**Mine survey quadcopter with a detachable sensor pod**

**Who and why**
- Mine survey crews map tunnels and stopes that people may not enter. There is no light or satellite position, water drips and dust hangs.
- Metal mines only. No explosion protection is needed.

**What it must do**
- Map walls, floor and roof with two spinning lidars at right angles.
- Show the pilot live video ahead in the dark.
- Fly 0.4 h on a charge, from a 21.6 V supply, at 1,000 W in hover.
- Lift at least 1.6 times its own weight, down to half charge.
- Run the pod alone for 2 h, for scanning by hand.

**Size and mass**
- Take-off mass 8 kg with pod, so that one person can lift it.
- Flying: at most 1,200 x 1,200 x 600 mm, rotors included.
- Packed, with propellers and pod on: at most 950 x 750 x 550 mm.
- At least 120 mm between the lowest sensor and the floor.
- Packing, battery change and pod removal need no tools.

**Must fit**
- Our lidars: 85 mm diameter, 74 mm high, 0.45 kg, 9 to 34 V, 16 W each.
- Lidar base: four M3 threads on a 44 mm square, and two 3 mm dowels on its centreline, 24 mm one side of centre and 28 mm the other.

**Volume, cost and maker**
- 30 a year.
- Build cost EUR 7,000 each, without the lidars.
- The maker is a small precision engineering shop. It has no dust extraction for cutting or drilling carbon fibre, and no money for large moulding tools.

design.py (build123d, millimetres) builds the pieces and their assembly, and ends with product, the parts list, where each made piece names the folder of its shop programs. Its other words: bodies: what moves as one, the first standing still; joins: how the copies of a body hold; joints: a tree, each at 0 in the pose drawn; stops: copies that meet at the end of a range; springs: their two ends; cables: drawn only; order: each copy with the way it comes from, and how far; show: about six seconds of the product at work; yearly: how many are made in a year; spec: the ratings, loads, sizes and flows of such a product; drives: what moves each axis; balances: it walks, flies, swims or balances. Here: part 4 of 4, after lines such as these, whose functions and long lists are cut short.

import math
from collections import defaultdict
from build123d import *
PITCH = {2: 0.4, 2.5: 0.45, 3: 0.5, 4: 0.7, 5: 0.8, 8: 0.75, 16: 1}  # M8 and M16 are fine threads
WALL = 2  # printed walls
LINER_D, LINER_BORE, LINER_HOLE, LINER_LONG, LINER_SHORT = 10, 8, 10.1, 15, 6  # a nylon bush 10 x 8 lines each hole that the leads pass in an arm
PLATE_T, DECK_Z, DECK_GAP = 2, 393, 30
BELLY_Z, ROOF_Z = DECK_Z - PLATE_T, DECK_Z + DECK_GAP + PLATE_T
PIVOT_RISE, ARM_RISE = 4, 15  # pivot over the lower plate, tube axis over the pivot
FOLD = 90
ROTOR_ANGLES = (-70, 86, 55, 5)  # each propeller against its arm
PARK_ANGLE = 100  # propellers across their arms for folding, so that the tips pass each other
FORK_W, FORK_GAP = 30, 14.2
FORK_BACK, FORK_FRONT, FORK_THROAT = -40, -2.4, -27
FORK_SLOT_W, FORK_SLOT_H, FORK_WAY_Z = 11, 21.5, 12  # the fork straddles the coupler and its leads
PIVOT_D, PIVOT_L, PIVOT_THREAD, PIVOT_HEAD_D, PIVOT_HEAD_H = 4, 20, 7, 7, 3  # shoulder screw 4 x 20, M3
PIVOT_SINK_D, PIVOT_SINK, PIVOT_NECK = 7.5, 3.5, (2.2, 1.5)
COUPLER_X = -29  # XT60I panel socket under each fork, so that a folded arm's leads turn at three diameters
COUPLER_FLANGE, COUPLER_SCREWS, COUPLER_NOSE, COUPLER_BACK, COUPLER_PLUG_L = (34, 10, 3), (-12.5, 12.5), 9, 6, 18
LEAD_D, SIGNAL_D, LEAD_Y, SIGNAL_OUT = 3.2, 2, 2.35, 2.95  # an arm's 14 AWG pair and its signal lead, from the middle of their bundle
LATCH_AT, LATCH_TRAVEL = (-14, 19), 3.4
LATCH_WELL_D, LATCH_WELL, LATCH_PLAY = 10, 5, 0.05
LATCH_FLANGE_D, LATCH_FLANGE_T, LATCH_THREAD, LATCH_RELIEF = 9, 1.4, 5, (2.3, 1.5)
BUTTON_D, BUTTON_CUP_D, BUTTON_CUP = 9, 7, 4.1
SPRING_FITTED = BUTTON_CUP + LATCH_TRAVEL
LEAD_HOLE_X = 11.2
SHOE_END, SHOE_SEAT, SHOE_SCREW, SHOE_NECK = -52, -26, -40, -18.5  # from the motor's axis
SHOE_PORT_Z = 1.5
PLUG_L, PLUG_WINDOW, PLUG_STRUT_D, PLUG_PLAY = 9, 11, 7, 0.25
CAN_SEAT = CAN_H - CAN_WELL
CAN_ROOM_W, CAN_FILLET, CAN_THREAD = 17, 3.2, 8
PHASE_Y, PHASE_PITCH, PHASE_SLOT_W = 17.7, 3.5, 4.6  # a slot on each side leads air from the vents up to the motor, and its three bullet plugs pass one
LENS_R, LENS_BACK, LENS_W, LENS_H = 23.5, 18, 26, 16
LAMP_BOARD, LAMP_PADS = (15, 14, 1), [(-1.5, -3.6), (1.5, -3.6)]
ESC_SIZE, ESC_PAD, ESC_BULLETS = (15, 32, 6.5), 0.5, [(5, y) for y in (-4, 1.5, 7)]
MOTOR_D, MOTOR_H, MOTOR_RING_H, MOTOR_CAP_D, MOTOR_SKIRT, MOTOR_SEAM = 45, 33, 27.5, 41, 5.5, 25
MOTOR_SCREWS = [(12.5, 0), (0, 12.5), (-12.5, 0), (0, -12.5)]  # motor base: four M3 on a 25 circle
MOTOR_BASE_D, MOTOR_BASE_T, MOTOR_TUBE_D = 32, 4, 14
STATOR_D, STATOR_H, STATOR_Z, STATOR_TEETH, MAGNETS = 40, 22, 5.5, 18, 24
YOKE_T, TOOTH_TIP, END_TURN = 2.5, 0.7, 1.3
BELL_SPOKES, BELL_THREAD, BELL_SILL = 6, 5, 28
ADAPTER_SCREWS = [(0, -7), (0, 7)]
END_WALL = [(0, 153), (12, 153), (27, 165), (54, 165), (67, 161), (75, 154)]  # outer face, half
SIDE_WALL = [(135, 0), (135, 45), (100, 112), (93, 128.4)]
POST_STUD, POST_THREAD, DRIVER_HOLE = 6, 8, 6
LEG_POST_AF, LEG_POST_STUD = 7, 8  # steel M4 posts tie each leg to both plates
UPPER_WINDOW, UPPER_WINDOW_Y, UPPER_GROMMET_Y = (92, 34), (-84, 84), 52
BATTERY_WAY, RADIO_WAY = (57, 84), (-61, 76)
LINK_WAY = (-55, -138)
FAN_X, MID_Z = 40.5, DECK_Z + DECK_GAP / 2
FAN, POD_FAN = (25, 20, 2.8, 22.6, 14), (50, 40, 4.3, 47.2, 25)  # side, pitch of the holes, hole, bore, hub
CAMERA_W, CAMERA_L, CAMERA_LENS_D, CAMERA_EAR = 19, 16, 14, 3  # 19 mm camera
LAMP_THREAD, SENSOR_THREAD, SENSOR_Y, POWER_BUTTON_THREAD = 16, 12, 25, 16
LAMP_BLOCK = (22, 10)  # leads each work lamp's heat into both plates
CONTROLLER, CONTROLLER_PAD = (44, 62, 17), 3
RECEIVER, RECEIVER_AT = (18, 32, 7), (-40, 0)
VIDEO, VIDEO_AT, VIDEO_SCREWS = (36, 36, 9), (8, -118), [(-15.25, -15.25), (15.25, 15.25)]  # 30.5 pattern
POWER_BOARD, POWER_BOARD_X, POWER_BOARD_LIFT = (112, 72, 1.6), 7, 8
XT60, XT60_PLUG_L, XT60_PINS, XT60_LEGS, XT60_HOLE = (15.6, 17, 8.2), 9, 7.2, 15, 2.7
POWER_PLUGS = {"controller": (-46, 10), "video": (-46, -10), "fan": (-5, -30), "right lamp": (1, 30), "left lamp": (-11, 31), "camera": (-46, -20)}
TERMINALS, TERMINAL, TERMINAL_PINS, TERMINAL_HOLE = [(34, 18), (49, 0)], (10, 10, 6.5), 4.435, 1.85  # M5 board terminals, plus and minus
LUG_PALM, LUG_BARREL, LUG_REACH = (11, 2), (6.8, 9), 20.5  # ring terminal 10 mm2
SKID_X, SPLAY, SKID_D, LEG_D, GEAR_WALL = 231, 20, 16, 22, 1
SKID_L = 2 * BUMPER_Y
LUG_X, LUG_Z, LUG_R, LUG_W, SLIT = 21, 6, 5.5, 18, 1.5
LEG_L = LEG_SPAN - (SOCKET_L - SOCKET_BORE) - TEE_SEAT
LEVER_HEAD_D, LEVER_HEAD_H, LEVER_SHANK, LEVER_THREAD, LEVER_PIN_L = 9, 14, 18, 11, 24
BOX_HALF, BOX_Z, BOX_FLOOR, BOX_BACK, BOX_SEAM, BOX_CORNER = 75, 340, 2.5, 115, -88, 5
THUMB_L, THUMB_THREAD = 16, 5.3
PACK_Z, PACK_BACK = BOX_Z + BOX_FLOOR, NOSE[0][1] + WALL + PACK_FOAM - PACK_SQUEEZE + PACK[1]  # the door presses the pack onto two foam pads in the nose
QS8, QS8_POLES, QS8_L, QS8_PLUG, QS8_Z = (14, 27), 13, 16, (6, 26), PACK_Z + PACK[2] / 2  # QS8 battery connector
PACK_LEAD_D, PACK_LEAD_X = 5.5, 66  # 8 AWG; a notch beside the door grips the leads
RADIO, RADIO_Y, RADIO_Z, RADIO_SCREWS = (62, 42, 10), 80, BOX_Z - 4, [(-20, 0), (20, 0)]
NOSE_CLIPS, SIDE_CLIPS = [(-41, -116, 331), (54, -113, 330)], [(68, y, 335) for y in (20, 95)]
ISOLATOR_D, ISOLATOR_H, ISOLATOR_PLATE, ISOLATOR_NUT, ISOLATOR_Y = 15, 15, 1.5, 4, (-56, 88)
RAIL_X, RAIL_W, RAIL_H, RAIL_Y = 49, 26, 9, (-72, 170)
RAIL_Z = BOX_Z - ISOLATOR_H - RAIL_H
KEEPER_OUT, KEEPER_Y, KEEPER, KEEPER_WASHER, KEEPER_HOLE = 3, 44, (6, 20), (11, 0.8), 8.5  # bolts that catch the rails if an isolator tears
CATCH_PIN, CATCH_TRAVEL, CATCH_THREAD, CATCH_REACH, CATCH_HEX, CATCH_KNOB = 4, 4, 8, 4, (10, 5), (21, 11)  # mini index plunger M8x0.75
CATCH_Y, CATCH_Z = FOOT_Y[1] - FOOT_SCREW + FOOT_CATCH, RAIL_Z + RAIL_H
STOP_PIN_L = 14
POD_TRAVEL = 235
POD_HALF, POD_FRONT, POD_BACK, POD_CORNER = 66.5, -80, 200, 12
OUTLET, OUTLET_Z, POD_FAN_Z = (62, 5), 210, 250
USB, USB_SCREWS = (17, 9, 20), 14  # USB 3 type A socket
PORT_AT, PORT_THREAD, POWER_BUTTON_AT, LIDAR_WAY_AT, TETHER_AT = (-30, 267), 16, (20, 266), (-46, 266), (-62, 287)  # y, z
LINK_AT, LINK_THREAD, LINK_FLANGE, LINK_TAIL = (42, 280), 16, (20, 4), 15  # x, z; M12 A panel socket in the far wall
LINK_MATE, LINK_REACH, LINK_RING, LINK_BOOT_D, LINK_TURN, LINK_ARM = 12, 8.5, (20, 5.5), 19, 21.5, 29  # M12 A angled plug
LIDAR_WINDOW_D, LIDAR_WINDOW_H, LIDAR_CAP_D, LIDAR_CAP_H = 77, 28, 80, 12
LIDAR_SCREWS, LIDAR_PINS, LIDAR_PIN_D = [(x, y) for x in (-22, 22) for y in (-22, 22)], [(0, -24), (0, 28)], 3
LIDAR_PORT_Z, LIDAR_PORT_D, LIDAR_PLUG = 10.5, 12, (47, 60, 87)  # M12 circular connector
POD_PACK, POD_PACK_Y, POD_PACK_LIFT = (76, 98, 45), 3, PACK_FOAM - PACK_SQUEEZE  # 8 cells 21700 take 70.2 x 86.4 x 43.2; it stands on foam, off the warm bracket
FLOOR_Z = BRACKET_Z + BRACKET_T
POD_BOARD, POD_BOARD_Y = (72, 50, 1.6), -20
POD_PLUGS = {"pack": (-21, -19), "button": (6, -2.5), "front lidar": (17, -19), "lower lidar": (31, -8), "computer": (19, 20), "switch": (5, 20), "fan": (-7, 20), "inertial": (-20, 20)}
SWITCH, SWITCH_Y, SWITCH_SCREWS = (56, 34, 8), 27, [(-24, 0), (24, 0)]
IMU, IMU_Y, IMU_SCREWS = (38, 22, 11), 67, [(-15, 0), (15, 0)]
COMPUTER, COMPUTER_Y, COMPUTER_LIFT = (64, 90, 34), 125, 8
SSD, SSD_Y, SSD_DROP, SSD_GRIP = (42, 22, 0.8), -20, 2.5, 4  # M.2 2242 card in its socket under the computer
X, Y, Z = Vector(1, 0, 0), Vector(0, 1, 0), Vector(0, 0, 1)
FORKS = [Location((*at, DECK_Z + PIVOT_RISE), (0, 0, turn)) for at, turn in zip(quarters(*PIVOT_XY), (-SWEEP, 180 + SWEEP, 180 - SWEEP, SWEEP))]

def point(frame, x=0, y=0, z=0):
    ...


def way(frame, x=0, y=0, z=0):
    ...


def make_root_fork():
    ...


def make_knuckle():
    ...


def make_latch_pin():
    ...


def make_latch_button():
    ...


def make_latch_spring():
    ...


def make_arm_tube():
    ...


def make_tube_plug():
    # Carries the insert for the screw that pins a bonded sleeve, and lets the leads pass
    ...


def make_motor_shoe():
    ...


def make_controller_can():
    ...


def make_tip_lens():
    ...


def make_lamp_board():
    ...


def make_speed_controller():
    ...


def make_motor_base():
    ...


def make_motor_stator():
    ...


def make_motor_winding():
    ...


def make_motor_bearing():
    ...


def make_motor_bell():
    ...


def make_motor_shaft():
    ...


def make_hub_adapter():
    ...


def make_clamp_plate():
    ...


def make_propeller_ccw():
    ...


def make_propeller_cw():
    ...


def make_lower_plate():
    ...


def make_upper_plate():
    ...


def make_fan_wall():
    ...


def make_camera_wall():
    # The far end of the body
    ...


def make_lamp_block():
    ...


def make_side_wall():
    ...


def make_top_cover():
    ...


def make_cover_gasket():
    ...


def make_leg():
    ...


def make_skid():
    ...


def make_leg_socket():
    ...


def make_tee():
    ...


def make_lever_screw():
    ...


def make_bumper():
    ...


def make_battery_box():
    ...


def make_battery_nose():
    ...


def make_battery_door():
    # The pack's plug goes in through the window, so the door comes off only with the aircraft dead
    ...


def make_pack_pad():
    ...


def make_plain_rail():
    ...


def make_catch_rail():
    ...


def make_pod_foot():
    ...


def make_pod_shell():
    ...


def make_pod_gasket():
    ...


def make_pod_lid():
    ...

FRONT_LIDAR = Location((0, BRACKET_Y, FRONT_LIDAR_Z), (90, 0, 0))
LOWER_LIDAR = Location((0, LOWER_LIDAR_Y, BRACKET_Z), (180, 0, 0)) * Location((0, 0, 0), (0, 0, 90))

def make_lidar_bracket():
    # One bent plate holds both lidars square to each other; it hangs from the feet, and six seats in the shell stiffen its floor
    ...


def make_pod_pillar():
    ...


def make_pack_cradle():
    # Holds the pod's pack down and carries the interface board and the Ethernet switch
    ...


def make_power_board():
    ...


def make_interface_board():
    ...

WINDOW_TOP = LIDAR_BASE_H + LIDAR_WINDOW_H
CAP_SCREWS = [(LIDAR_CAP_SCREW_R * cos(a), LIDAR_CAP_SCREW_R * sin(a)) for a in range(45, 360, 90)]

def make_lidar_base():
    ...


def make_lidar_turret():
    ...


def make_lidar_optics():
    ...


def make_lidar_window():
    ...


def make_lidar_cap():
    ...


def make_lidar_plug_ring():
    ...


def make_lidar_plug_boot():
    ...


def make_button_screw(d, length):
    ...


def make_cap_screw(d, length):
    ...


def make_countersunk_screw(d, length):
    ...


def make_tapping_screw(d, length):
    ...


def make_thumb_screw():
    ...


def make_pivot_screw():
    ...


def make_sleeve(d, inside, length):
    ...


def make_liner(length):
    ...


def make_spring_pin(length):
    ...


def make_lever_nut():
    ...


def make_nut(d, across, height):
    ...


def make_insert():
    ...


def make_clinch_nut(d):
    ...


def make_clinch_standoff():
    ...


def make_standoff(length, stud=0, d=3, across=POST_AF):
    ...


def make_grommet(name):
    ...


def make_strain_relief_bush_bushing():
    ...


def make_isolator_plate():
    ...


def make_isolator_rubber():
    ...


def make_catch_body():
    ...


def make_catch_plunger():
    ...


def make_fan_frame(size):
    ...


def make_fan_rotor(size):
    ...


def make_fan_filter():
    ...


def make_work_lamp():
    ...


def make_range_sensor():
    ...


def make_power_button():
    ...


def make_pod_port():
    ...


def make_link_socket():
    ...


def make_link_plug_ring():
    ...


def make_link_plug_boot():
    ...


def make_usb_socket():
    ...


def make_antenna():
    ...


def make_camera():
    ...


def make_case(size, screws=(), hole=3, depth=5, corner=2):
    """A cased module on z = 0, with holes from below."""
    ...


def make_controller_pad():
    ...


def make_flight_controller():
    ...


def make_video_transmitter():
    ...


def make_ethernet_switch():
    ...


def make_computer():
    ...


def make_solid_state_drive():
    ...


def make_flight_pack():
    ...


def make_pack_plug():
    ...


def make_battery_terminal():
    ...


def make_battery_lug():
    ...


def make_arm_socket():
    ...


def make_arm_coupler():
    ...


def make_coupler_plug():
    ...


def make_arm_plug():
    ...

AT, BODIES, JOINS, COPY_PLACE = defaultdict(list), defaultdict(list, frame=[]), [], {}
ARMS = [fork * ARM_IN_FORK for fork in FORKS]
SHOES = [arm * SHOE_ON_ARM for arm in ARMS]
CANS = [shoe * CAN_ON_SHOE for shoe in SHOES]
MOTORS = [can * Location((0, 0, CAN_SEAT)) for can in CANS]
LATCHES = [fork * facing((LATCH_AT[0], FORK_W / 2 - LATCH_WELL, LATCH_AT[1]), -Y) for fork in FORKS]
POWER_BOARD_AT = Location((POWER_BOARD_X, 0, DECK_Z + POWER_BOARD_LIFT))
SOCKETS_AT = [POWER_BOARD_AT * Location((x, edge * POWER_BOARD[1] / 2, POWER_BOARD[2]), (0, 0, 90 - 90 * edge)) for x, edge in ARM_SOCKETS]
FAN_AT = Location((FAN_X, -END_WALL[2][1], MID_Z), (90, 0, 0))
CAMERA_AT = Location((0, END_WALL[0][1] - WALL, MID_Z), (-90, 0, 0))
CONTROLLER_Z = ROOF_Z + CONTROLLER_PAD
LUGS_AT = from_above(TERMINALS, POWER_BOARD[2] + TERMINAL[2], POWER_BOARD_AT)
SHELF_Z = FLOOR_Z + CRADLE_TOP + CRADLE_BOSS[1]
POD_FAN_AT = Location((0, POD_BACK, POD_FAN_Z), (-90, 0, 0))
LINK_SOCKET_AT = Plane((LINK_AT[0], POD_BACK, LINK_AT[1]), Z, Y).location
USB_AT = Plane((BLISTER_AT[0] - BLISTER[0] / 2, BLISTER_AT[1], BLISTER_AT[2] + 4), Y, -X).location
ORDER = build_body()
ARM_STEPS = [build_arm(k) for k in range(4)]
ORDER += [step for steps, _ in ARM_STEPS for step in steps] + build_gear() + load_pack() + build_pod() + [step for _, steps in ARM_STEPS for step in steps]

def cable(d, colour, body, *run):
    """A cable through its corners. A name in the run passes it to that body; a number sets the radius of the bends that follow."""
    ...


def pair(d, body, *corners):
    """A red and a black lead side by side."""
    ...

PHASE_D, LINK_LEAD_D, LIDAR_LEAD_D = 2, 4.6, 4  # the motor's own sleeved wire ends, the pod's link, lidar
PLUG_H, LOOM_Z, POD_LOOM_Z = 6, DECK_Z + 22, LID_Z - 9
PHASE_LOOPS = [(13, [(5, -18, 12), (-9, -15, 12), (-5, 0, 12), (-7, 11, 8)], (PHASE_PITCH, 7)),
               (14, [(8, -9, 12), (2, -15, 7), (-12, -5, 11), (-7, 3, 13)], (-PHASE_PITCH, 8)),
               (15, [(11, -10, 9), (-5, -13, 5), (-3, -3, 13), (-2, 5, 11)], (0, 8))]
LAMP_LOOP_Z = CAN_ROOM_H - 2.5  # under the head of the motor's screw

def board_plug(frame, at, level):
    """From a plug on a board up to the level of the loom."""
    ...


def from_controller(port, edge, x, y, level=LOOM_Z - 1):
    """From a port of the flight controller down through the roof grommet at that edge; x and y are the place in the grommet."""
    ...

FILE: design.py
def arm_lead(k, d, colour, start, pole):
    """From start through the fork to the coupler, and from its plug through loop, knuckle and tube to the speed controller. pole: 1 plus, -1 minus, 0 signal."""
    fork, arm, shoe, bend, top = FORKS[k], ARMS[k], SHOES[k], 3.1 * LEAD_D, ARM_RISE + PLUG_STRUT_D / 2 + 2.2
    x, y, out = COUPLER_X + pole * XT60_PINS / 2, pole * LEAD_Y, SIGNAL_OUT * (not pole)
    lane, level, mouth = (0.5 if pole else -1) * LEAD_Y, FORK_WAY_Z + (LEAD_D + 0.2) * (pole > 0), -PIVOT_RISE - PLATE_T - COUPLER_PLUG_L
    loop = mouth - bend + out
    inner = [point(fork, FORK_BACK - 22, lane, level), bend, point(fork, x, lane, level), point(fork, x, 0, COUPLER_BACK - PIVOT_RISE)]
    outer = [point(fork, x, 0, mouth), bend - out, point(fork, x, 1.3 * y, loop), f"arm {k + 1}", 16 - out, point(arm, LEAD_HOLE_X - out, y, loop - 1),
             bend + 0.9 * out, point(arm, LEAD_HOLE_X - out, y, top + 0.85 * out), 24, point(shoe, SHOE_SCREW + 4, y, top - ARM_RISE + 0.85 * out),
             point(shoe, SHOE_SEAT - 1, y, SHOE_PORT_Z + 0.8 * out), point(CANS[k], -3, y, ESC_SIZE[2] + 1.5 + 0.3 * out)]
    return [cable(d, colour, "frame", *start, *inner), cable(d, colour, "frame", *outer)]


def arm_cables(k):
    arm, can, socket, side, edge = f"arm {k + 1}", CANS[k], SOCKETS_AT[k], (1, -1, -1, 1)[k], (-1, -1, 1, 1)[k]
    runs, wall = [], CAN_ROOM_W / 2 - 1
    for pole, colour in ((1, "red"), (-1, "white")):
        pin = [point(socket, -pole * XT60_PINS / 2, XT60_PLUG_L + y, XT60[2] / 2) for y in (0, 30)]
        runs += arm_lead(k, LEAD_D, colour, [30, *pin], pole)
    runs += arm_lead(k, SIGNAL_D, "black", [*from_controller(side * 7, edge, side * 4, 3.5), (side * 28, edge * 80, LOOM_Z - 1)], 0)
    for (x, y), (rise, loop, (slot, level)) in zip(ESC_BULLETS, PHASE_LOOPS):  # the motor's and the lamp's leads lie in loops, so that the can lifts 40 with them plugged in
        turns = [point(can, *at) for at in ((x, y, rise), *loop, (slot, PHASE_Y, level))]
        runs.append(cable(PHASE_D, "black", arm, 3 * PHASE_D, point(can, x, y, ESC_SIZE[2]), *turns, point(can, slot, PHASE_Y, CAN_SEAT + STATOR_Z - END_TURN)))
    for (y, z), x, colour in zip(LAMP_PADS, (11.2, 12.8), ("red", "black")):
        turns = [point(can, x, *at) for at in ((y, 2), (wall, 2), (wall, LAMP_LOOP_Z), (-wall, LAMP_LOOP_Z), (-wall, LENS_H / 2 + z), (y, LENS_H / 2 + z))]
        runs.append(cable(1, colour, arm, 3, point(can, ESC_SIZE[0] / 2, y, 2), *turns, point(can, LENS_BACK - LAMP_BOARD[2], y, LENS_H / 2 + z)))
    return runs


def pack_lead(d, colour, start, grommet_at, z):
    """Down the battery grommet, out by the box's notch, and round to the pack's plug."""
    (x, y), level, tail = [a + b for a, b in zip(BATTERY_WAY, grommet_at)], Vector(start[-1]).Z, PACK_BACK + QS8_PLUG[1]
    return cable(d, colour, "frame", *start, (x, y, level), (x, y, z), (PACK_LEAD_X, BOX_BACK - 8, z), 3.3 * PACK_LEAD_D, (PACK_LEAD_X, tail + 35, z), (0, tail + 35, z), (0, tail, z))


def link_lead():
    """The pod's link: it hangs round the nose, runs back under the box, and is unscrewed from the pod before that is drawn off."""
    (x, y), (left, right), plug = LINK_WAY, map(Vector, NOSE_CLIPS), point(LINK_SOCKET_AT, LINK_ARM, 0, LINK_TURN)
    (side_x, _, side_z), rise, fall = SIDE_CLIPS[0], Vector(17, 0, 5.5), Vector(20, 0, -4)
    return cable(LINK_LEAD_D, "black", "frame", 14, *from_controller(-3, -1, -1, -1)[::2], (-1, 1 - UPPER_GROMMET_Y, MID_Z), (x, y, MID_Z + 6), (x, y, BELLY_Z - 11),
                 20, (-84, -131, 356), (-82, -124, 329), left - rise, 40, left + rise, (6, left.Y, BOX_Z - 2.5), right - fall, right + fall, 20, (118, -106, 327), (118, -62, 324),
                 (74, -38, 326), (side_x, 0, side_z), (side_x, BOX_BACK + 35, side_z), "pod", (plug.X, plug.Y, side_z), plug)

def body_cables():
    (gx, gy), (vx, vy), (rx, ry) = RADIO_WAY, VIDEO_AT, RECEIVER_AT
    plug = lambda name: board_plug(POWER_BOARD_AT, POWER_PLUGS[name], LOOM_Z + 2)
    low, video_z, sensor_x, radio_z = DECK_Z + 4, DECK_Z + VIDEO[2] / 2, SIDE_WALL[0][0] - 14, RADIO_Z - RADIO[2] / 2
    runs = []
    for lug, grommet_at, pole, colour in zip(LUGS_AT, ((1.5, 2.5), (6, -2.5)), (1, -1), ("red", "black")):
        runs.append(pack_lead(PACK_LEAD_D, colour, [point(lug, 0, LUG_REACH + y, LUG_BARREL[0] / 2) for y in (0, 10)], grommet_at, QS8_Z + pole * QS8_POLES / 2))
    runs += [
        link_lead(),
        cable(SIGNAL_D, "red", "frame", *plug("controller"), *from_controller(-15, 1, 0, 0, LOOM_Z + 2)[::-1]),
        cable(SIGNAL_D, "red", "frame", *plug("video"), (-34, -70, LOOM_Z + 4), (vx - 8, vy + 36, video_z), (vx - 8, vy + VIDEO[1] / 2, video_z)),
        *pair(1, "frame", *plug("fan"), (FAN_X - 6, -60, LOOM_Z + 2), (FAN_X, -130, LOOM_Z + 2), (FAN_X, -145, MID_Z), FAN_AT.position),
        cable(1.5, "red", "frame", *plug("camera"), (-24, -5, LOOM_Z - 1), (-20, 100, LOOM_Z - 3), (-5, 120, MID_Z), (-5, CAMERA_AT.position.Y - CAMERA_L, MID_Z)),
        cable(SIGNAL_D, "grey", "frame", point(CAMERA_AT, z=-CAMERA_L), (0, 118, MID_Z), (0, 90, low - 1), (vx + 4, -80, low - 1), (vx + 4, vy + VIDEO[1] / 2, video_z)),
        cable(1.8, "brown", "frame", 6, (0, vy - 6, DECK_Z + VIDEO[2]), (0, vy - 6, MID_Z), (0, 8 - END_WALL[0][1], MID_Z)),
        cable(1.5, "grey", "frame", (rx, ry + RECEIVER[1] / 2, ROOF_Z + 4), (rx, 44, ROOF_Z + 4), (-17.5, 44, CONTROLLER_Z + 8), (-17.5, CONTROLLER[1] / 2 - 2, CONTROLLER_Z + 8)),
        cable(SIGNAL_D, "black", "frame", *from_controller(-12.5, 1, -4, -2, LOOM_Z + 4), (gx, gy, LOOM_Z + 4), (gx, gy, radio_z), (-RADIO[0] / 2, gy, radio_z)),
    ]
    for side, lamp in ((1, "right lamp"), (-1, "left lamp")):
        runs.append(cable(SIGNAL_D, "red", "frame", *plug(lamp), (side * 14, 40, LOOM_Z + 2), (side * FAN_X, 120, LOOM_Z + 2), (side * FAN_X, 135, MID_Z), (side * FAN_X, END_WALL[2][1] - 14, MID_Z)))
        runs.append(cable(1.5, "grey", "frame", *from_controller(side * 13, side, side * 4, -3, LOOM_Z + 4), (side * 62, side * 42, LOOM_Z + 4), (side * 92, side * SENSOR_Y, MID_Z),
                          (side * sensor_x, side * SENSOR_Y, MID_Z)))
    return runs


def pod_cables():
    board, top, (wy, wz), (by, bz), (py, pz) = Location((0, POD_BOARD_Y, SHELF_Z)), POD_LOOM_Z, LIDAR_WAY_AT, POWER_BUTTON_AT, PORT_AT
    plug = lambda name, level=top: board_plug(board, POD_PLUGS[name], level)
    port = lambda x, edge: [(x, SWITCH_Y + edge * (SWITCH[1] / 2 - 3), z) for z in (top - 3, SHELF_Z + SWITCH[2] - 1.4)]
    socket = lambda x, level: [(x, COMPUTER_Y - COMPUTER[1] / 2 + 5, z) for z in (level, FLOOR_Z + COMPUTER_LIFT + 9.6)]
    front, lower, usb = point(FRONT_LIDAR, LIDAR_PLUG[2] - 7, 0, LIDAR_PORT_Z), point(LOWER_LIDAR, LIDAR_PLUG[2] - 7, 0, LIDAR_PORT_Z), point(USB_AT, z=-USB[2])
    gap, pack_z, pack_x = POD_PACK[0] / 2 + 9, FLOOR_Z + POD_PACK_LIFT + POD_PACK[2] / 2, POD_PLUGS["pack"][0]
    front_split, lower_split = (gap - 11, wy, top + 1), (gap - 3, lower.Y - 20, top + 1)  # each lidar's cable parts into a supply tail and an Ethernet tail
    link, rear = point(LINK_SOCKET_AT, z=-LINK_TAIL), COMPUTER_Y + COMPUTER[1] / 2 - 4
    runs = [
        cable(3, "red", "pod", *plug("pack"), (pack_x, -60, top), (pack_x, -60, pack_z), (pack_x, POD_PACK_Y - POD_PACK[1] / 2, pack_z)),
        cable(SIGNAL_D, "yellow", "pod", *plug("button", top - 5), (gap, by, top - 5), (gap, by, bz), (POD_HALF - 13, by, bz)),
        cable(LIDAR_LEAD_D, "black", "pod", 12.2, front + Y * 13, (front.X, wy, wz), (gap + 4, wy, wz), (gap + 4, wy, top + 1), front_split),
        cable(LIDAR_LEAD_D, "black", "pod", lower + X * 13, (gap + 1, lower.Y, lower.Z), (gap + 1, lower.Y, top + 1), lower_split),
        cable(2.5, "red", "pod", front_split, *plug("front lidar", top + 1)[::-1]),
        cable(2.5, "red", "pod", lower_split, *plug("lower lidar", top + 1)[::-1]),
        cable(SIGNAL_D, "blue", "pod", front_split, (24, wy, top + 4), *port(13, -1)),
        cable(SIGNAL_D, "blue", "pod", lower_split, (gap - 6, lower.Y - 30, top + 4), *port(13, 1)),
        cable(SIGNAL_D, "red", "pod", *plug("switch", top - 3), *port(0, -1)),
        cable(2.5, "red", "pod", *plug("computer"), *socket(15, top)),
        cable(SIGNAL_D, "blue", "pod", *port(0, 1)[::-1], *socket(0, top - 3)),
        *pair(1, "pod", *plug("fan", top + 4), (0, POD_BACK - 15, top + 4), (0, POD_BACK - 15, POD_FAN_Z), POD_FAN_AT.position),
        cable(1.5, "grey", "pod", *plug("inertial", top - 6), (-8, IMU_Y, top - 6), (-8, IMU_Y, FLOOR_Z + IMU[2])),
        cable(SIGNAL_D, "blue", "pod", (12 - POD_HALF, py, pz + 3), (-gap, py, pz + 3), (-gap, py, top - 3), *port(-13, -1)),
        cable(SIGNAL_D, "red", "pod", (12 - POD_HALF, py, pz - 3), (-gap - 1, py, pz - 3), (-gap - 1, py + 18, pack_z), (-POD_PACK[0] / 2, py + 18, pack_z)),
        cable(3, "black", "pod", usb, (1 - gap, usb.Y, usb.Z), (1 - gap, usb.Y, pack_z + 10), (1 - gap, IMU_Y, pack_z + 10), *socket(-15, pack_z + 10)),
        cable(2.5, "grey", "pod", link, (link.X, rear, link.Z), (15, rear, link.Z), (15, rear, FLOOR_Z + COMPUTER_LIFT + 9.6)),
        cable(1.5, "black", "pod", 14, (POD_HALF - 2 * WALL, *TETHER_AT), (front.X + 1, *TETHER_AT), front + Z * 8),  # cord that tethers the lidar's plug, knotted inside the shell
    ]
    return runs


# Flight rail, 21.6 V (25.2 V full), 53 A in hover and 154 A at most: flight pack with its fuse and protection switch, QS8 anti-spark plug (the isolator),
#   8 AWG leads, ring terminals, power board. A shunt in the minus lead and a divider tell the flight controller the current and the voltage.
#   Each motor: XT60 on the power board, 14 AWG pair, XT60I coupler under the fork, speed controller, three phase leads on bullet plugs. It has no brake or encoder.
#   Each speed controller holds its motor to 38 A whatever the pack's charge, takes a signal lead from the flight controller, and feeds its lamp board with 5 V, 0.04 A.
#   Work lamps: fused plugs of the power board, 0.4 A each, behind a transistor that the flight controller turns on only while it is armed.
#   A bridge between the plug's two signal poles keeps the pack's protection switch shut, so pulling the plug makes the whole rail dead. The radio's motor cut stops the rotors, in flight and on the ground.
# 12 V, 0.7 A from the power board, behind its own fuse: video transmitter and camera, and behind another the fan; a coaxial lead goes on to the antenna.
# 5 V, 1.2 A from the power board, behind its own fuse: flight controller, and through its ports the receiver, data radio and range sensors.
# Pod rail, 14.4 V, 4 A: pod pack, keyed plug, fuse and transistor switch on the interface board, worked by the power button; both lidars and the computer.
# Pod 5 V, 0.7 A from the interface board: Ethernet switch, inertial unit, fan. Lidars, computer and port reach the switch by Ethernet leads.
# Link: the computer sends the flight controller its place and heading from the lidars, by a serial lead with an M12 plug in the pod's far wall.
# Two-pole plugs are keyed by their series: on the power board JST PH for 12 V, ZH for the fan and XH for the lamps; on the interface board VH for the pack, PH for 5 V and ZH for the button.
# A lead of several cores is one cable here, and the small plugs on the boards are left out
CABLES = [run for k in range(4) for run in arm_cables(k)] + body_cables() + pod_cables()

# ================================================================ Assembly
def copies(piece, name):
    return [at * piece for at in AT[name]]


if __name__ == "__main__":
    assembly = Compound(children=[
        *copies(make_lower_plate(), "Lower plate"),  # Lower plate
        *copies(make_upper_plate(), "Upper plate"),  # Upper plate
        *copies(make_fan_wall(), "Fan wall"),  # Fan wall
        *copies(make_camera_wall(), "Camera wall"),  # Camera wall
        *copies(make_side_wall(), "Side wall"),  # Side wall
        *copies(make_top_cover(), "Top cover"),  # Top cover
        *copies(make_cover_gasket(), "Cover gasket"),  # Cover gasket
        *copies(make_lamp_block(), "Lamp block"),  # Lamp block
        *copies(make_root_fork(), "Root fork"),  # Root fork
        *copies(make_knuckle(), "Knuckle"),  # Knuckle
        *copies(make_arm_tube(), "Arm tube"),  # Arm tube
        *copies(make_tube_plug(), "Tube plug"),  # Tube plug
        *copies(make_latch_pin(), "Latch pin"),  # Latch pin
        *copies(make_latch_button(), "Latch button"),  # Latch button
        *copies(make_latch_spring(), "Latch spring"),  # Latch spring
        *copies(make_motor_shoe(), "Motor shoe"),  # Motor shoe
        *copies(make_controller_can(), "Controller can"),  # Controller can
        *copies(make_tip_lens(), "Tip lens"),  # Tip lens
        *copies(make_lamp_board(), "Lamp board"),  # Lamp board
        *copies(make_hub_adapter(), "Hub adapter"),  # Hub adapter
        *copies(make_clamp_plate(), "Clamp plate"),  # Clamp plate
        *copies(make_leg_socket(), "Leg socket"),  # Leg socket
        *copies(make_leg(), "Leg"),  # Leg
        *copies(make_skid(), "Skid"),  # Skid
        *copies(make_tee(), "Tee"),  # Tee
        *copies(make_bumper(), "Bumper"),  # Bumper
        *copies(make_lever_screw(), "Lever screw"),  # Lever screw
        *copies(make_battery_box(), "Battery box"),  # Battery box
        *copies(make_battery_nose(), "Battery nose"),  # Battery nose
        *copies(make_battery_door(), "Battery door"),  # Battery door
        *copies(make_pack_pad(), "Pack pad"),  # Pack pad
        *copies(make_plain_rail(), "Plain rail"),  # Plain rail
        *copies(make_catch_rail(), "Catch rail"),  # Catch rail
        *copies(make_pod_foot(), "Pod foot"),  # Pod foot
        *copies(make_pod_shell(), "Pod shell"),  # Pod shell
        *copies(make_pod_lid(), "Pod lid"),  # Pod lid
        *copies(make_pod_gasket(), "Pod gasket"),  # Pod gasket
        *copies(make_lidar_bracket(), "Lidar bracket"),  # Lidar bracket
        *copies(make_pod_pillar(), "Pod pillar"),  # Pod pillar
        *copies(make_pack_cradle(), "Pack cradle"),  # Pack cradle
        *copies(make_power_board(), "Power board"),  # Power board
        *copies(make_interface_board(), "Interface board"),  # Interface board
        *copies(make_motor_base(), "Motor base"),  # Motor base
        *copies(make_motor_stator(), "Motor stator"),  # Motor stator
        *copies(make_motor_winding(), "Motor winding"),  # Motor winding
        *copies(make_motor_bearing(), "Motor bearing"),  # Motor bearing
        *copies(make_motor_shaft(), "Motor shaft"),  # Motor shaft
        *copies(make_motor_bell(), "Motor bell"),  # Motor bell
        *copies(make_speed_controller(), "Speed controller"),  # Speed controller
        *copies(make_propeller_ccw(), "Propeller CCW"),  # Propeller CCW
        *copies(make_propeller_cw(), "Propeller CW"),  # Propeller CW
        *copies(make_pivot_screw(), "Pivot screw, thread lock"),  # Pivot screw, thread lock
        *copies(make_standoff(DECK_GAP), "Wall post"),  # Wall post
        *copies(make_standoff(DECK_GAP, POST_STUD), "Stud post"),  # Stud post
        *copies(make_standoff(DECK_GAP, LEG_POST_STUD, 4, LEG_POST_AF), "Leg post"),  # Leg post
        *copies(make_standoff(POWER_BOARD_LIFT), "Board post"),  # Board post
        *copies(make_thumb_screw(), "Thumb screw"),  # Thumb screw
        *copies(make_grommet("Battery grommet"), "Battery grommet"),  # Battery grommet
        *copies(make_grommet("Roof grommet"), "Roof grommet"),  # Roof grommet
        *copies(make_grommet("Small grommet"), "Small grommet"),  # Small grommet
        *copies(make_strain_relief_bush_bushing(), "Relief bush"),  # Relief bush
        *copies(make_liner(LINER_LONG), "Long liner"),  # Long liner
        *copies(make_liner(LINER_SHORT), "Short liner"),  # Short liner
        *copies(make_arm_coupler(), "Arm coupler"),  # Arm coupler
        *copies(make_coupler_plug(), "Coupler plug"),  # Coupler plug
        *copies(make_spring_pin(LEVER_PIN_L), "Lever pin"),  # Lever pin
        *copies(make_spring_pin(STOP_PIN_L), "Stop pin"),  # Stop pin
        *copies(make_sleeve(KEEPER[0], 3.2, KEEPER[1]), "Keeper sleeve"),  # Keeper sleeve
        *copies(make_sleeve(KEEPER_WASHER[0], 3.7, KEEPER_WASHER[1]), "Keeper washer"),  # Keeper washer
        *copies(make_fan_frame(FAN), "Fan frame"),  # Fan frame
        *copies(make_fan_rotor(FAN), "Fan rotor"),  # Fan rotor
        *copies(make_fan_frame(POD_FAN), "Pod fan frame"),  # Pod fan frame
        *copies(make_fan_rotor(POD_FAN), "Pod fan rotor"),  # Pod fan rotor
        *copies(make_fan_filter(), "Fan filter"),  # Fan filter
        *copies(make_antenna(), "Antenna"),  # Antenna
        *copies(make_nut(6.35, 8, 2), "Antenna nut"),  # Antenna nut
        *copies(make_camera(), "Camera"),  # Camera
        *copies(make_work_lamp(), "Work lamp"),  # Work lamp
        *copies(make_range_sensor(), "Range sensor"),  # Range sensor
        *copies(make_power_button(), "Power button"),  # Power button
        *copies(make_pod_port(), "Pod port"),  # Pod port
        *copies(make_link_socket(), "Link socket"),  # Link socket
        *copies(make_nut(LINK_THREAD, 19, 3), "Link nut"),  # Link nut
        *copies(make_link_plug_ring(), "Link plug ring"),  # Link plug ring
        *copies(make_link_plug_boot(), "Link plug boot"),  # Link plug boot
        *copies(make_nut(16, 19, 3), "Panel nut"),  # Panel nut
        *copies(make_nut(12, 15, 3), "Sensor nut"),  # Sensor nut
        *copies(make_usb_socket(), "USB socket"),  # USB socket
        *copies(make_flight_controller(), "Flight controller"),  # Flight controller
        *copies(make_controller_pad(), "Controller pad"),  # Controller pad
        *copies(make_case(RECEIVER), "Receiver"),  # Receiver
        *copies(make_video_transmitter(), "Video transmitter"),  # Video transmitter
        *copies(make_case(RADIO, RADIO_SCREWS), "Data radio"),  # Data radio
        *copies(make_arm_socket(), "Arm socket"),  # Arm socket
        *copies(make_arm_plug(), "Arm plug"),  # Arm plug
        *copies(make_battery_terminal(), "Battery terminal"),  # Battery terminal
        *copies(make_battery_lug(), "Battery lug"),  # Battery lug
        *copies(make_pack_plug(), "Pack plug"),  # Pack plug
        *copies(make_flight_pack(), "Flight pack"),  # Flight pack
        *copies(make_case(POD_PACK, corner=4), "Pod pack"),  # Pod pack
        *copies(make_isolator_plate(), "Isolator plate"),  # Isolator plate
        *copies(make_isolator_rubber(), "Isolator rubber"),  # Isolator rubber
        *copies(make_catch_body(), "Catch body"),  # Catch body
        *copies(make_catch_plunger(), "Catch plunger"),  # Catch plunger
        *copies(make_lidar_base(), "Lidar base"),  # Lidar base
        *copies(make_lidar_turret(), "Lidar turret"),  # Lidar turret
        *copies(make_lidar_optics(), "Lidar optics"),  # Lidar optics
        *copies(make_lidar_window(), "Lidar window"),  # Lidar window
        *copies(make_lidar_cap(), "Lidar cap"),  # Lidar cap
        *copies(make_lidar_plug_ring(), "Lidar plug ring"),  # Lidar plug ring
        *copies(make_lidar_plug_boot(), "Lidar plug boot"),  # Lidar plug boot
        *copies(make_computer(), "Computer"),  # Computer
        *copies(make_solid_state_drive(), "Solid-state drive"),  # Solid-state drive
        *copies(make_ethernet_switch(), "Ethernet switch"),  # Ethernet switch
        *copies(make_case(IMU, IMU_SCREWS), "Inertial unit"),  # Inertial unit
        *copies(make_button_screw(3, 8), "Plate screw, thread lock"),  # Plate screw, thread lock
        *copies(make_button_screw(4, 8), "Post screw, thread lock"),  # Post screw, thread lock
        *copies(make_button_screw(3, 25), "Keeper screw, thread lock"),  # Keeper screw, thread lock
        *copies(make_button_screw(3, 25), "Sleeve screw, thread lock"),  # Sleeve screw, thread lock
        *copies(make_button_screw(3, 6), "Motor screw, thread lock"),  # Motor screw, thread lock
        *copies(make_button_screw(3, 10), "Can screw, thread lock"),  # Can screw, thread lock
        *copies(make_cap_screw(3, 10), "Adapter screw, thread lock"),  # Adapter screw, thread lock
        *copies(make_button_screw(3, 16), "Propeller screw, thread lock"),  # Propeller screw, thread lock
        *copies(make_button_screw(3, 6), "Module screw, thread lock"),  # Module screw, thread lock
        *copies(make_button_screw(3, 5), "Board screw, thread lock"),  # Board screw, thread lock
        *copies(make_button_screw(3, 12), "Cover screw, thread lock"),  # Cover screw, thread lock
        *copies(make_button_screw(3, 5), "Coupler screw, thread lock"),  # Coupler screw, thread lock
        *copies(make_button_screw(5, 6), "Terminal screw, thread lock"),  # Terminal screw, thread lock
        *copies(make_cap_screw(3, 8), "Nose screw, thread lock"),  # Nose screw, thread lock
        *copies(make_button_screw(3, 8), "Chassis screw, thread lock"),  # Chassis screw, thread lock
        *copies(make_button_screw(3, 8), "Lid screw, thread lock"),  # Lid screw, thread lock
        *copies(make_button_screw(3, 6), "Lidar screw, thread lock"),  # Lidar screw, thread lock
        *copies(make_cap_screw(2.5, 6), "Lidar cap screw"),  # Lidar cap screw
        *copies(make_cap_screw(2, 6), "Camera screw"),  # Camera screw
        *copies(make_cap_screw(2, 4), "Card screw"),  # Card screw
        *copies(make_button_screw(4, 6), "Isolator screw, thread lock"),  # Isolator screw, thread lock
        *copies(make_button_screw(4, 10), "Pillar screw, thread lock"),  # Pillar screw, thread lock
        *copies(make_countersunk_screw(4, 8), "Rail screw, thread lock"),  # Rail screw, thread lock
        *copies(make_countersunk_screw(4, 20), "Foot screw, thread lock"),  # Foot screw, thread lock
        *copies(make_tapping_screw(2.2, 16), "Fan screw"),  # Fan screw
        *copies(make_tapping_screw(3.5, 22), "Pod fan screw"),  # Pod fan screw
        *copies(make_tapping_screw(2.2, 6.5), "Socket screw"),  # Socket screw
        *copies(make_tapping_screw(2.9, 9.5), "Shelf screw"),  # Shelf screw
        *copies(make_insert(), "Insert"),  # Insert
        *copies(make_clinch_nut(3), "Clinch nut M3"),  # Clinch nut M3
        *copies(make_clinch_nut(4), "Clinch nut M4"),  # Clinch nut M4
        *copies(make_clinch_standoff(), "Clinch standoff"),  # Clinch standoff
        *copies(make_lever_nut(), "Lever nut"),  # Lever nut
    ])


def made(name, material, finish, **more):
    return {name: {"folder": name.lower().replace(" ", "_"), "material": material, "finish": finish, **more}}


def bought(name, sold_as, material, finish, grams, **more):
    return {name: {"bought": sold_as, "material": material, "finish": finish, "grams": grams, **more}}


def standard(name, size, finish=None):
    return {name: {"bought": size, **({"finish": finish} if finish else {})}}


def thread(d, start, end, male=False, pitch=None):
    return {"male": male, "d": d, "pitch": pitch or PITCH[d], "from": list(start), "to": list(end)}


def tapped(places, d, z0, z1):
    return [thread(d, (x, y, z0), (x, y, z1)) for x, y in places]


def neck(d, length, pitch=1):
    return [thread(d, (0, 0, 0), (0, 0, -length), True, pitch)]


def nut_thread(d, height, pitch=1):
    return [thread(d, (0, 0, 0), (0, 0, height), False, pitch)]


def lidar_port(z, male):
    return [thread(LIDAR_PORT_D, (LIDAR_PLUG[0], 0, z), (LIDAR_PLUG[0] + 6, 0, z), male, 1)]


AL, AL_HARD, STEEL = "aluminium 6061-T6", "aluminium 7075-T6", "stainless steel 303"
BLACK, CLEAR_ANODISED, NYLON, BRIGHT = "black anodised", "#d4d6d8 anodised", "#2c2c2c plastic", "stainless steel"
MOTOR = "brushless outrunner motor 4022, 300 KV, 25.2 V, 30 A, 38 A peak, 18 slots, 24 poles, magnets N45SH, two sealed bearings 685"
LIDAR = "spinning lidar scanner 85 x 74, 360 degrees, 9 to 34 V, 16 W, IP68, with brushless motor and optical encoder"
BODY_FAN_UNIT, POD_FAN_UNIT = "axial fan 25 x 25 x 10, 12 V, 0.6 W, 4 m3/h", "axial fan 50 x 50 x 10, 5 V, 1 W, 18 m3/h"
ISOLATOR = "silicone vibration isolator 15 x 15 M4, 15 N/mm, two tapped holes"
CATCH = "mini index plunger M8x0.75, pin 4, travel 4, no rest position, with thread lock"
LIDAR_CABLE = "lidar cable with right-angle M12 plug, and a supply tail and an Ethernet tail"
LINK_CABLE = "shielded data cable with right-angle M12 A plug, four poles"
STEM_END = FORK_W - 2 * LATCH_WELL + SPRING_FITTED

PIECES = {
    # the shop cuts no carbon, so they are aluminium
    **made("Lower plate", AL_HARD, BLACK), **made("Upper plate", AL_HARD, BLACK),
    **made("Fan wall", "PA12", NYLON), **made("Camera wall", "PA12", NYLON), **made("Side wall", "PA12", NYLON), **made("Top cover", "PA12", "#454545 plastic"),
    **made("Cover gasket", "foam", "black foam"),
    **made("Lamp block", AL, BLACK, threads=[thread(LAMP_THREAD, (0, -LAMP_BLOCK[1] / 2, 0), (0, LAMP_BLOCK[1] / 2, 0))]),
    **made("Root fork", AL, BLACK), **made("Knuckle", AL_HARD, BLACK), **made("Arm tube", "aluminium 6063-T6", BLACK), **made("Tube plug", "PA12", NYLON),
    **made("Latch pin", STEEL, BRIGHT, threads=[thread(3, (0, 0, STEM_END + LATCH_RELIEF[1]), (0, 0, STEM_END + LATCH_THREAD), True)]),
    **made("Latch button", AL, BLACK, threads=tapped([(0, 0)], 3, BUTTON_CUP, BUTTON_CUP + LATCH_THREAD)),
    **made("Latch spring", "stainless steel 304", BRIGHT),
    **made("Motor shoe", AL, BLACK), **made("Controller can", AL, BLACK), **made("Tip lens", "PC", "#e8e8e0 plastic"), **made("Lamp board", "FR4", "white"),
    **made("Hub adapter", AL, CLEAR_ANODISED), **made("Clamp plate", AL, CLEAR_ANODISED),
    **made("Leg socket", AL, BLACK, threads=[thread(4, (LUG_X, -SLIT / 2, LUG_Z), (LUG_X, -LUG_W / 2, LUG_Z))]),
    **made("Tee", "PA12", NYLON), **made("Bumper", "rubber EPDM", "black rubber"),
    **made("Lever screw", STEEL, BRIGHT, threads=[thread(4, (0, 0, LEVER_THREAD - LEVER_SHANK), (0, 0, -LEVER_SHANK), True)]),
    **made("Battery box", "PA12", NYLON), **made("Battery nose", "PA12", NYLON), **made("Battery door", "PA12", NYLON), **made("Pack pad", "foam", "black foam"),
    **made("Plain rail", AL, BLACK), **made("Catch rail", AL, BLACK), **made("Pod foot", AL_HARD, BLACK),
    **made("Pod shell", "PA12", NYLON), **made("Pod lid", "PA12", NYLON), **made("Pod gasket", "foam", "black foam"),
    **made("Lidar bracket", "aluminium 5052-H32", "aluminium"), **made("Pod pillar", AL, "aluminium"), **made("Pack cradle", "PA12", NYLON),
    **made("Power board", "FR4", "green"), **made("Interface board", "FR4", "green"),

    **bought("Leg", f"woven carbon fibre tube {LEG_D} x {LEG_D - 2 * GEAR_WALL}, cut to {LEG_L:.0f}", "carbon fibre", "#262626 plastic", 38),
    **bought("Skid", f"woven carbon fibre tube {SKID_D} x {SKID_D - 2 * GEAR_WALL}, cut to {SKID_L}", "carbon fibre", "#262626 plastic", 30),
    **bought("Motor base", MOTOR, "aluminium 7075", BLACK, 13, threads=tapped(MOTOR_SCREWS, 3, 0, MOTOR_BASE_T)),
    **bought("Motor stator", MOTOR, "silicon steel", "steel", 87), **bought("Motor winding", MOTOR, "copper", "copper", 60),
    **bought("Motor bearing", MOTOR, "bearing steel", "steel", 2), **bought("Motor shaft", MOTOR, "hardened steel", "steel", 5.5),
    **bought("Motor bell", MOTOR, "aluminium and steel, with neodymium magnets", BLACK, 59, threads=tapped(ADAPTER_SCREWS, 3, MOTOR_H, MOTOR_H - BELL_THREAD)),
    **bought("Speed controller", "brushless speed controller board, 6S, 25.2 V, 45 A, sensorless, current limit set to 38 A, with bullet sockets and 5 V output, potted", "FR4", "#20303c plastic", 12),
    **bought("Propeller CCW", "carbon propeller 20 x 6, anticlockwise", "carbon fibre", "#38322e plastic", 44),
    **bought("Propeller CW", "carbon propeller 20 x 6, clockwise", "carbon fibre", "#38322e plastic", 44),
    **bought("Pivot screw, thread lock", "shoulder screw 4 x 20, M3, 12.9, zinc flake", "alloy steel", "zinc steel", 3, threads=[thread(3, (0, 0, -PIVOT_NECK[1]), (0, 0, -PIVOT_THREAD), True)]),
    **bought("Wall post", "hexagon standoff M3 x 30, female-female, aluminium", "aluminium", BLACK, 1.8, threads=tapped([(0, 0)], 3, 0, POST_THREAD) + tapped([(0, 0)], 3, DECK_GAP, DECK_GAP - POST_THREAD)),
    **bought("Stud post", "male-female hexagon standoff M3 x 30 + 6, aluminium", "aluminium", BLACK, 2, threads=neck(3, POST_STUD, 0.5) + tapped([(0, 0)], 3, DECK_GAP, DECK_GAP - POST_STUD)),
    **bought("Leg post", "male-female hexagon standoff M4 x 30 + 8, stainless", "stainless steel", "blackened steel", 10,
             threads=neck(4, LEG_POST_STUD, 0.7) + tapped([(0, 0)], 4, DECK_GAP, DECK_GAP - LEG_POST_STUD)),
    **bought("Board post", "hexagon spacer M3 x 8, tapped through, brass", "brass", "brass", 1.3, threads=tapped([(0, 0)], 3, 0, POWER_BOARD_LIFT)),
    **bought("Thumb screw", "captive knurled thumb screw M3 x 16, with collar, head 12 x 7.5, nylon locking patch", "stainless steel", BRIGHT, 3.7,
             threads=[thread(3, (0, 0, THUMB_THREAD - THUMB_L), (0, 0, -THUMB_L), True)]),
    **bought("Battery grommet", "rubber grommet for a 25 mm hole, 25 x 19, 2 mm panel", "rubber", "black rubber", 3, flexible=True),
    **bought("Roof grommet", "rubber grommet for a 20 mm hole, 20 x 15, 2 mm panel", "rubber", "black rubber", 1.9, flexible=True),
    **bought("Small grommet", "rubber grommet for a 12 mm hole, 12 x 8, 2 mm panel", "rubber", "black rubber", 0.8, flexible=True),
    **bought("Relief bush", "strain relief bushing, hole 10 x 9, round cord 5", "pa6", "black plastic", 0.95),
    **bought("Long liner", "nylon cable bush, tube 10 x 8, 15 long", "pa6", "black plastic", 0.5), **bought("Short liner", "nylon cable bush, tube 10 x 8, 6 long", "pa6", "black plastic", 0.2),
    **bought("Arm coupler", "XT60I panel socket with signal pole, 30 A, 60 A peak", "pa6 and brass", "#d8d0c0 plastic", 5, threads=tapped([(x, 0) for x in COUPLER_SCREWS], 3, 0, COUPLER_FLANGE[2])),
    **bought("Coupler plug", "XT60I plug with signal pole, 30 A, 60 A peak", "pa6 and brass", "#d8d0c0 plastic", 4),
    **bought("Lever pin", "slotted spring pin ISO 8752 3 x 24, heavy duty, stainless", "stainless spring steel", BRIGHT, 0.8, flexible=True),
    **bought("Stop pin", "slotted spring pin ISO 8752 3 x 14, heavy duty, stainless", "stainless spring steel", BRIGHT, 0.5, flexible=True),
    **bought("Keeper sleeve", "aluminium round spacer M3 x 20, plain, outside 6", "aluminium", BLACK, 1.1),
    **bought("Keeper washer", "large washer ISO7093 M3.5, 11 x 0.8, stainless", "stainless steel", BRIGHT, 0.5),
    **bought("Fan frame", BODY_FAN_UNIT, "pbt, glass-filled", "black plastic", 4.6), **bought("Fan rotor", BODY_FAN_UNIT, "pbt, glass-filled, on a steel ring magnet", "dark grey plastic", 3.2),
    **bought("Pod fan frame", POD_FAN_UNIT, "pbt, glass-filled", "black plastic", 11), **bought("Pod fan rotor", POD_FAN_UNIT, "pbt, glass-filled, on a steel ring magnet", "dark grey plastic", 8),
    **bought("Fan filter", "fan guard 50 x 50 with foam dust filter", "abs", "black plastic", 5),
    **bought("Antenna", "5.8 GHz mushroom antenna on an SMA bulkhead", "abs and brass", "black plastic", 9, threads=neck(6.35, 8, 0.7)),
    **bought("Antenna nut", "SMA bulkhead nut 1/4-36", "brass", "brass", 0.4, threads=nut_thread(6.35, 2, 0.7)),
    **bought("Camera", "low-light HD camera 19 x 19, 12 V, 1.5 W", "abs and glass", "black plastic", 10,
             threads=[thread(2, (s * CAMERA_W / 2, 0, -CAMERA_L / 2), (s * (CAMERA_W / 2 - 4), 0, -CAMERA_L / 2)) for s in (-1, 1)]),
    **bought("Work lamp", "LED lamp M16, 1000 lm, 9 to 30 V, 8 W, with driver", "aluminium", "aluminium", 15, threads=neck(LAMP_THREAD, 14)),
    **bought("Range sensor", "time-of-flight range sensor M12, 5 V, 0.3 W", "abs", "black plastic", 5, threads=neck(SENSOR_THREAD, 14)),

    **bought("Power button", "latching push switch 16 mm, IP67, 24 V, 1 A", "pc", "black plastic", 10, threads=neck(POWER_BUTTON_THREAD, 13)),
    **bought("Pod port", "sealed Ethernet and charging socket, M16 panel thread", "pa6", "black plastic", 14, threads=neck(PORT_THREAD, 12)),
    **bought("Link socket", "M12 A panel socket with leads, four poles, IP67, M16 x 1.5 panel thread", "brass, nickel plated", "nickel", 16,
             threads=neck(LINK_THREAD, LINK_TAIL, 1.5) + [thread(LINK_MATE, (0, 0, LINK_FLANGE[1]), (0, 0, LINK_FLANGE[1] - LINK_REACH - 0.5), False, 1)]),
    **bought("Link nut", "panel nut M16 x 1.5, brass", "brass", "nickel", 2.5, threads=nut_thread(LINK_THREAD, 3, 1.5)),
    **bought("Link plug ring", LINK_CABLE, "brass, nickel plated", "nickel", 9, threads=[thread(LINK_MATE, (0, 0, LINK_FLANGE[1]), (0, 0, LINK_FLANGE[1] - LINK_REACH), True, 1)]),
    **bought("Link plug boot", LINK_CABLE, "tpu", "black plastic", 10),
    **bought("Panel nut", "panel nut M16 x 1, nylon", "pa6", "black plastic", 0.6, threads=nut_thread(16, 3)),
    **bought("Sensor nut", "panel nut M12 x 1, nylon", "pa6", "black plastic", 0.4, threads=nut_thread(12, 3)),
    **bought("USB socket", "USB 3 type A panel socket with lead", "pvc", "black plastic", 6),
    **bought("Flight controller", "flight controller with two inertial units and barometer, 5 V, 2.5 W", "aluminium and FR4", "#d8d8d8 plastic", 45),
    **bought("Controller pad", "self-adhesive damping foam pad 44 x 62 x 3", "foam", "grey foam", 2),
    **bought("Receiver", "radio control receiver 2.4 GHz, 5 V, 0.5 W, with antenna", "abs", "#3050a0 plastic", 6),
    **bought("Video transmitter", "video transmitter 5.8 GHz, 12 V, 6 W", "aluminium and FR4", "#a03028 anodised", 20, threads=tapped(VIDEO_SCREWS, 3, 0, 5)),
    **bought("Data radio", "telemetry radio 900 MHz, 5 V, 2 W, with antenna", "abs and FR4", "black plastic", 32, threads=tapped(RADIO_SCREWS, 3, 0, 5)),
    **bought("Arm socket", "XT60 board socket, 30 A, 60 A peak", "pa6 and brass", "yellow plastic", 4), **bought("Arm plug", "XT60 plug, 30 A, 60 A peak", "pa6 and brass", "yellow plastic", 3.5),
    **bought("Battery terminal", "screw terminal block M5 for circuit boards, 10 x 10, nine pins, 85 A, 160 A peak", "brass, tin plated", "tin", 4.5, threads=tapped([(0, 0)], 5, TERMINAL[2], 1)),
    **bought("Battery lug", "crimp ring terminal 10 mm2, M5, insulated", "copper, tin plated", "tin", 4),
    **bought("Pack plug", "QS8 plug with two bridged signal poles, keyed, 110 A, 180 A peak", "pa6 and brass", "black plastic", 17),
    **bought("Flight pack", "lithium-ion battery pack 6S4P, 21.6 V, 20 Ah, 432 Wh, 160 A, with fuse, protection switch, thermistor and QS8 anti-spark socket with two signal poles",
             "lithium-ion cells", "#2858a8 plastic", 1865),
    **bought("Pod pack", "lithium-ion battery pack 4S2P, 14.4 V, 9 Ah, with protection, charger and thermistor", "lithium-ion cells", "#2858a8 plastic", 610),
    **bought("Isolator plate", ISOLATOR, "stainless steel", BRIGHT, 2.3, threads=tapped([(0, 0)], 4, 0, ISOLATOR_NUT)),
    **bought("Isolator rubber", ISOLATOR, "silicone", "black rubber", 1.8, flexible=True),
    **bought("Catch body", CATCH, "zinc steel", "zinc steel", 4, threads=neck(CATCH_THREAD, CATCH_REACH, PITCH[CATCH_THREAD])), **bought("Catch plunger", CATCH, "steel pin with a pa6 knob", "black plastic", 6),
    **bought("Lidar base", LIDAR, "aluminium", "#b8b8b4 anodised", 165, threads=tapped(LIDAR_SCREWS, 3, 0, 6) + lidar_port(LIDAR_PORT_Z, True)), **bought("Lidar turret", LIDAR, "aluminium and steel", "steel", 60),
    **bought("Lidar optics", LIDAR, "aluminium and glass", "dark grey", 70), **bought("Lidar window", LIDAR, "pc", "#0c1014 plastic", 16),
    **bought("Lidar cap", LIDAR, "aluminium", "#e6e6e0 paint", 130, threads=tapped(CAP_SCREWS, 2.5, WINDOW_TOP + LIDAR_CAP_H, WINDOW_TOP + LIDAR_CAP_H - 7)),
    **bought("Lidar plug ring", LIDAR_CABLE, "brass, nickel plated", "nickel", 9, threads=lidar_port(0, False)), **bought("Lidar plug boot", LIDAR_CABLE, "tpu", "black plastic", 8),
    **bought("Computer", "single-board computer with heat sink, M.2 socket and wireless link, conformal coated, 9 to 20 V, 15 W", "FR4 and aluminium", "#506058 anodised", 135,
             threads=tapped([(SSD[0] / 2, SSD_Y)], 2, -SSD_DROP, 1.6)),
    **bought("Solid-state drive", "M.2 2242 solid-state drive 500 GB, 3.3 V, 2 W", "FR4", "#202830 plastic", 6),
    **bought("Ethernet switch", "five-port gigabit Ethernet switch board, conformal coated, 5 V, 2 W", "FR4", "#205838 plastic", 16),
    **bought("Inertial unit", "inertial measurement unit, 5 V, 0.5 W", "aluminium", "#d07020 anodised", 18, threads=tapped(IMU_SCREWS, 3, 0, 5)),

    **standard("Plate screw, thread lock", "ISO7380 M3x8", BRIGHT), **standard("Post screw, thread lock", "ISO7380 M4x8", BRIGHT),
    **standard("Keeper screw, thread lock", "ISO7380 M3x25", BRIGHT), **standard("Sleeve screw, thread lock", "ISO7380 M3x25", "blackened steel"),
    **standard("Motor screw, thread lock", "ISO7380 M3x6", BRIGHT), **standard("Can screw, thread lock", "ISO7380 M3x10", BRIGHT),
    **standard("Adapter screw, thread lock", "ISO4762 M3x10", BRIGHT), **standard("Propeller screw, thread lock", "ISO7380 M3x16", BRIGHT),
    **standard("Module screw, thread lock", "ISO7380 M3x6", BRIGHT), **standard("Board screw, thread lock", "ISO7380 M3x5", BRIGHT),
    **standard("Cover screw, thread lock", "ISO7380 M3x12", BRIGHT), **standard("Lid screw, thread lock", "ISO7380 M3x8", "blackened steel"),
    **standard("Lidar screw, thread lock", "ISO7380 M3x6", BRIGHT), **standard("Lidar cap screw", "ISO4762 M2.5x6", BRIGHT),
    **standard("Camera screw", "ISO4762 M2x6", BRIGHT), **standard("Isolator screw, thread lock", "ISO7380 M4x6", BRIGHT),
    **standard("Pillar screw, thread lock", "ISO7380 M4x10", BRIGHT), **standard("Rail screw, thread lock", "ISO10642 M4x8", BRIGHT),
    **standard("Foot screw, thread lock", "ISO10642 M4x20", BRIGHT), **standard("Fan screw", "TAPPING 2.2x16", "blackened steel"),
    **standard("Coupler screw, thread lock", "ISO7380 M3x5", BRIGHT), **standard("Terminal screw, thread lock", "ISO7380 M5x6", BRIGHT),
    **standard("Nose screw, thread lock", "ISO4762 M3x8", BRIGHT), **standard("Chassis screw, thread lock", "ISO7380 M3x8", BRIGHT),
    **standard("Card screw", "ISO4762 M2x4", BRIGHT), **standard("Pod fan screw", "TAPPING 3.5x22", "blackened steel"),
    **standard("Socket screw", "TAPPING 2.2x6.5"), **standard("Shelf screw", "TAPPING 2.9x9.5"),
    **standard("Insert", "INSERT M3x5.7"), **standard("Clinch nut M3", "CLINCH M3"),
    **standard("Clinch nut M4", "CLINCH M4"), **standard("Clinch standoff", "STANDOFF M3x10"),
    **standard("Lever nut", "ISO10511 M4", BRIGHT),
}

ROTOR_RPM, ROTOR_THRUST = 5200, 45  # at the controllers' current limit on this propeller
PARKED = [(PARK_ANGLE - angle) % 180 - 180 * (k % 2) for k, angle in enumerate(ROTOR_ANGLES)]


def hinge(name, on, moves, frame, axis, **more):
    return {"name": name, "type": "hinge", "on": on, "moves": moves, "at": list(frame.position), "axis": list(way(frame, *axis)), **more}


JOINTS, STOPS, SPRINGS, DRIVES = [], [], [], []
for k, n in enumerate((1, 2, 3, 4)):
    JOINTS += [
        {"name": f"latch {n}", "type": "slide", "on": "frame", "moves": f"latch {n}", "at": list(LATCHES[k].position), "axis": list(way(LATCHES[k], z=-1)), "range": [0, LATCH_TRAVEL]},
        hinge(f"fold {n}", "frame", f"arm {n}", FORKS[k], (0, 1, 0), range=[0, FOLD], holds_by=[f"Latch pin-{n}", f"Knuckle-{n}"],
              after={f"latch {n}": LATCH_TRAVEL, f"rotor {n}": PARKED[k]}),
        hinge(f"rotor {n}", f"arm {n}", f"rotor {n}", MOTORS[k], (0, 0, 1)),
    ]
    STOPS += [{"joint": f"fold {n}", "at": at, "between": [f"Knuckle-{n}", f"Root fork-{n}"]} for at in (0, FOLD)]
    STOPS += [{"joint": f"latch {n}", "at": at, "between": [f"{piece}-{n}", f"Root fork-{n}"]} for at, piece in ((0, "Latch pin"), (LATCH_TRAVEL, "Latch button"))]
    SPRINGS += [{"copy": f"Latch spring-{n}", "from": ["frame", list(point(LATCHES[k], z=STEM_END - SPRING_FITTED))], "to": [f"latch {n}", list(point(LATCHES[k], z=STEM_END))]}]
    DRIVES += [{"joint": f"rotor {n}", "by": [f"Motor stator-{n}", f"Motor bell-{n}"], "rated": 0.95, "peak": 1.19, "speed": 6 * ROTOR_RPM}]  # 300 KV: 0.032 N m an ampere
JOINTS += [
    {"name": "catch", "type": "slide", "on": "frame", "moves": "catch", "at": [-RAIL_X, CATCH_Y, CATCH_Z], "axis": [0, 0, 1], "range": [0, CATCH_TRAVEL]},
    {"name": "pod slide", "type": "slide", "on": "frame", "moves": "pod", "at": [0, 0, RAIL_Z], "axis": [0, -1, 0], "range": [0, POD_TRAVEL], "comes_out": True,
     "after": {"catch": CATCH_TRAVEL}, "holds_by": ["Catch plunger-1", "Pod foot-2"]},
    hinge("lower lidar", "pod", "lower turret", LOWER_LIDAR, (0, 0, 1)),
    hinge("front lidar", "pod", "front turret", FRONT_LIDAR, (0, 0, 1)),
]
STOPS += [{"joint": "pod slide", "at": 0, "between": ["Pod foot-2", "Stop pin-1"]}]
# The turrets' motors are inside the bought lidars; their torque is an estimate
DRIVES += [{"joint": name, "by": [f"Lidar base-{n}", f"Lidar turret-{n}"], "rated": 0.01, "peak": 0.03, "speed": 7200} for n, name in ((1, "lower lidar"), (2, "front lidar"))]


def each(joint, values):
    return {f"{joint} {k + 1}": value for k, value in enumerate(values)}


def spun(turns, more=(0, 0, 0, 0)):
    return {**each("rotor", [360 * turns * (-1) ** k + more[k] for k in range(4)]), "lower lidar": 180 * turns, "front lidar": 180 * turns}


SHOW = [
    {"move": spun(1), "seconds": 0.8}, {"light": True, "seconds": 0.3}, {"move": spun(9), "seconds": 3, "steady": True}, {"move": spun(10, PARKED), "seconds": 0.9},
    {"move": each("latch", [LATCH_TRAVEL] * 4), "seconds": 0.2}, {"move": each("fold", [FOLD] * 4), "seconds": 1.2},
]


product = {
    "name": "Mine survey quadcopter with twin-lidar pod",
    "yearly": 30,
    "balances": True,
    "pieces": PIECES,
    "bodies": dict(BODIES),
    "joins": JOINS,
    "joints": JOINTS,
    "stops": STOPS,
    "springs": SPRINGS,
    "drives": DRIVES,
    "cables": CABLES,
    "order": ORDER,
    "show": SHOW,
    "spec": {"grams": 8000, "volts": 21.6, "watts": 1000, "run_hours": 0.4,
             "loads": [{"on": "Motor base-1", "newtons": ROTOR_THRUST, "way": list(way(MOTORS[0], z=1)), "at": list(MOTORS[0].position)}]},
}
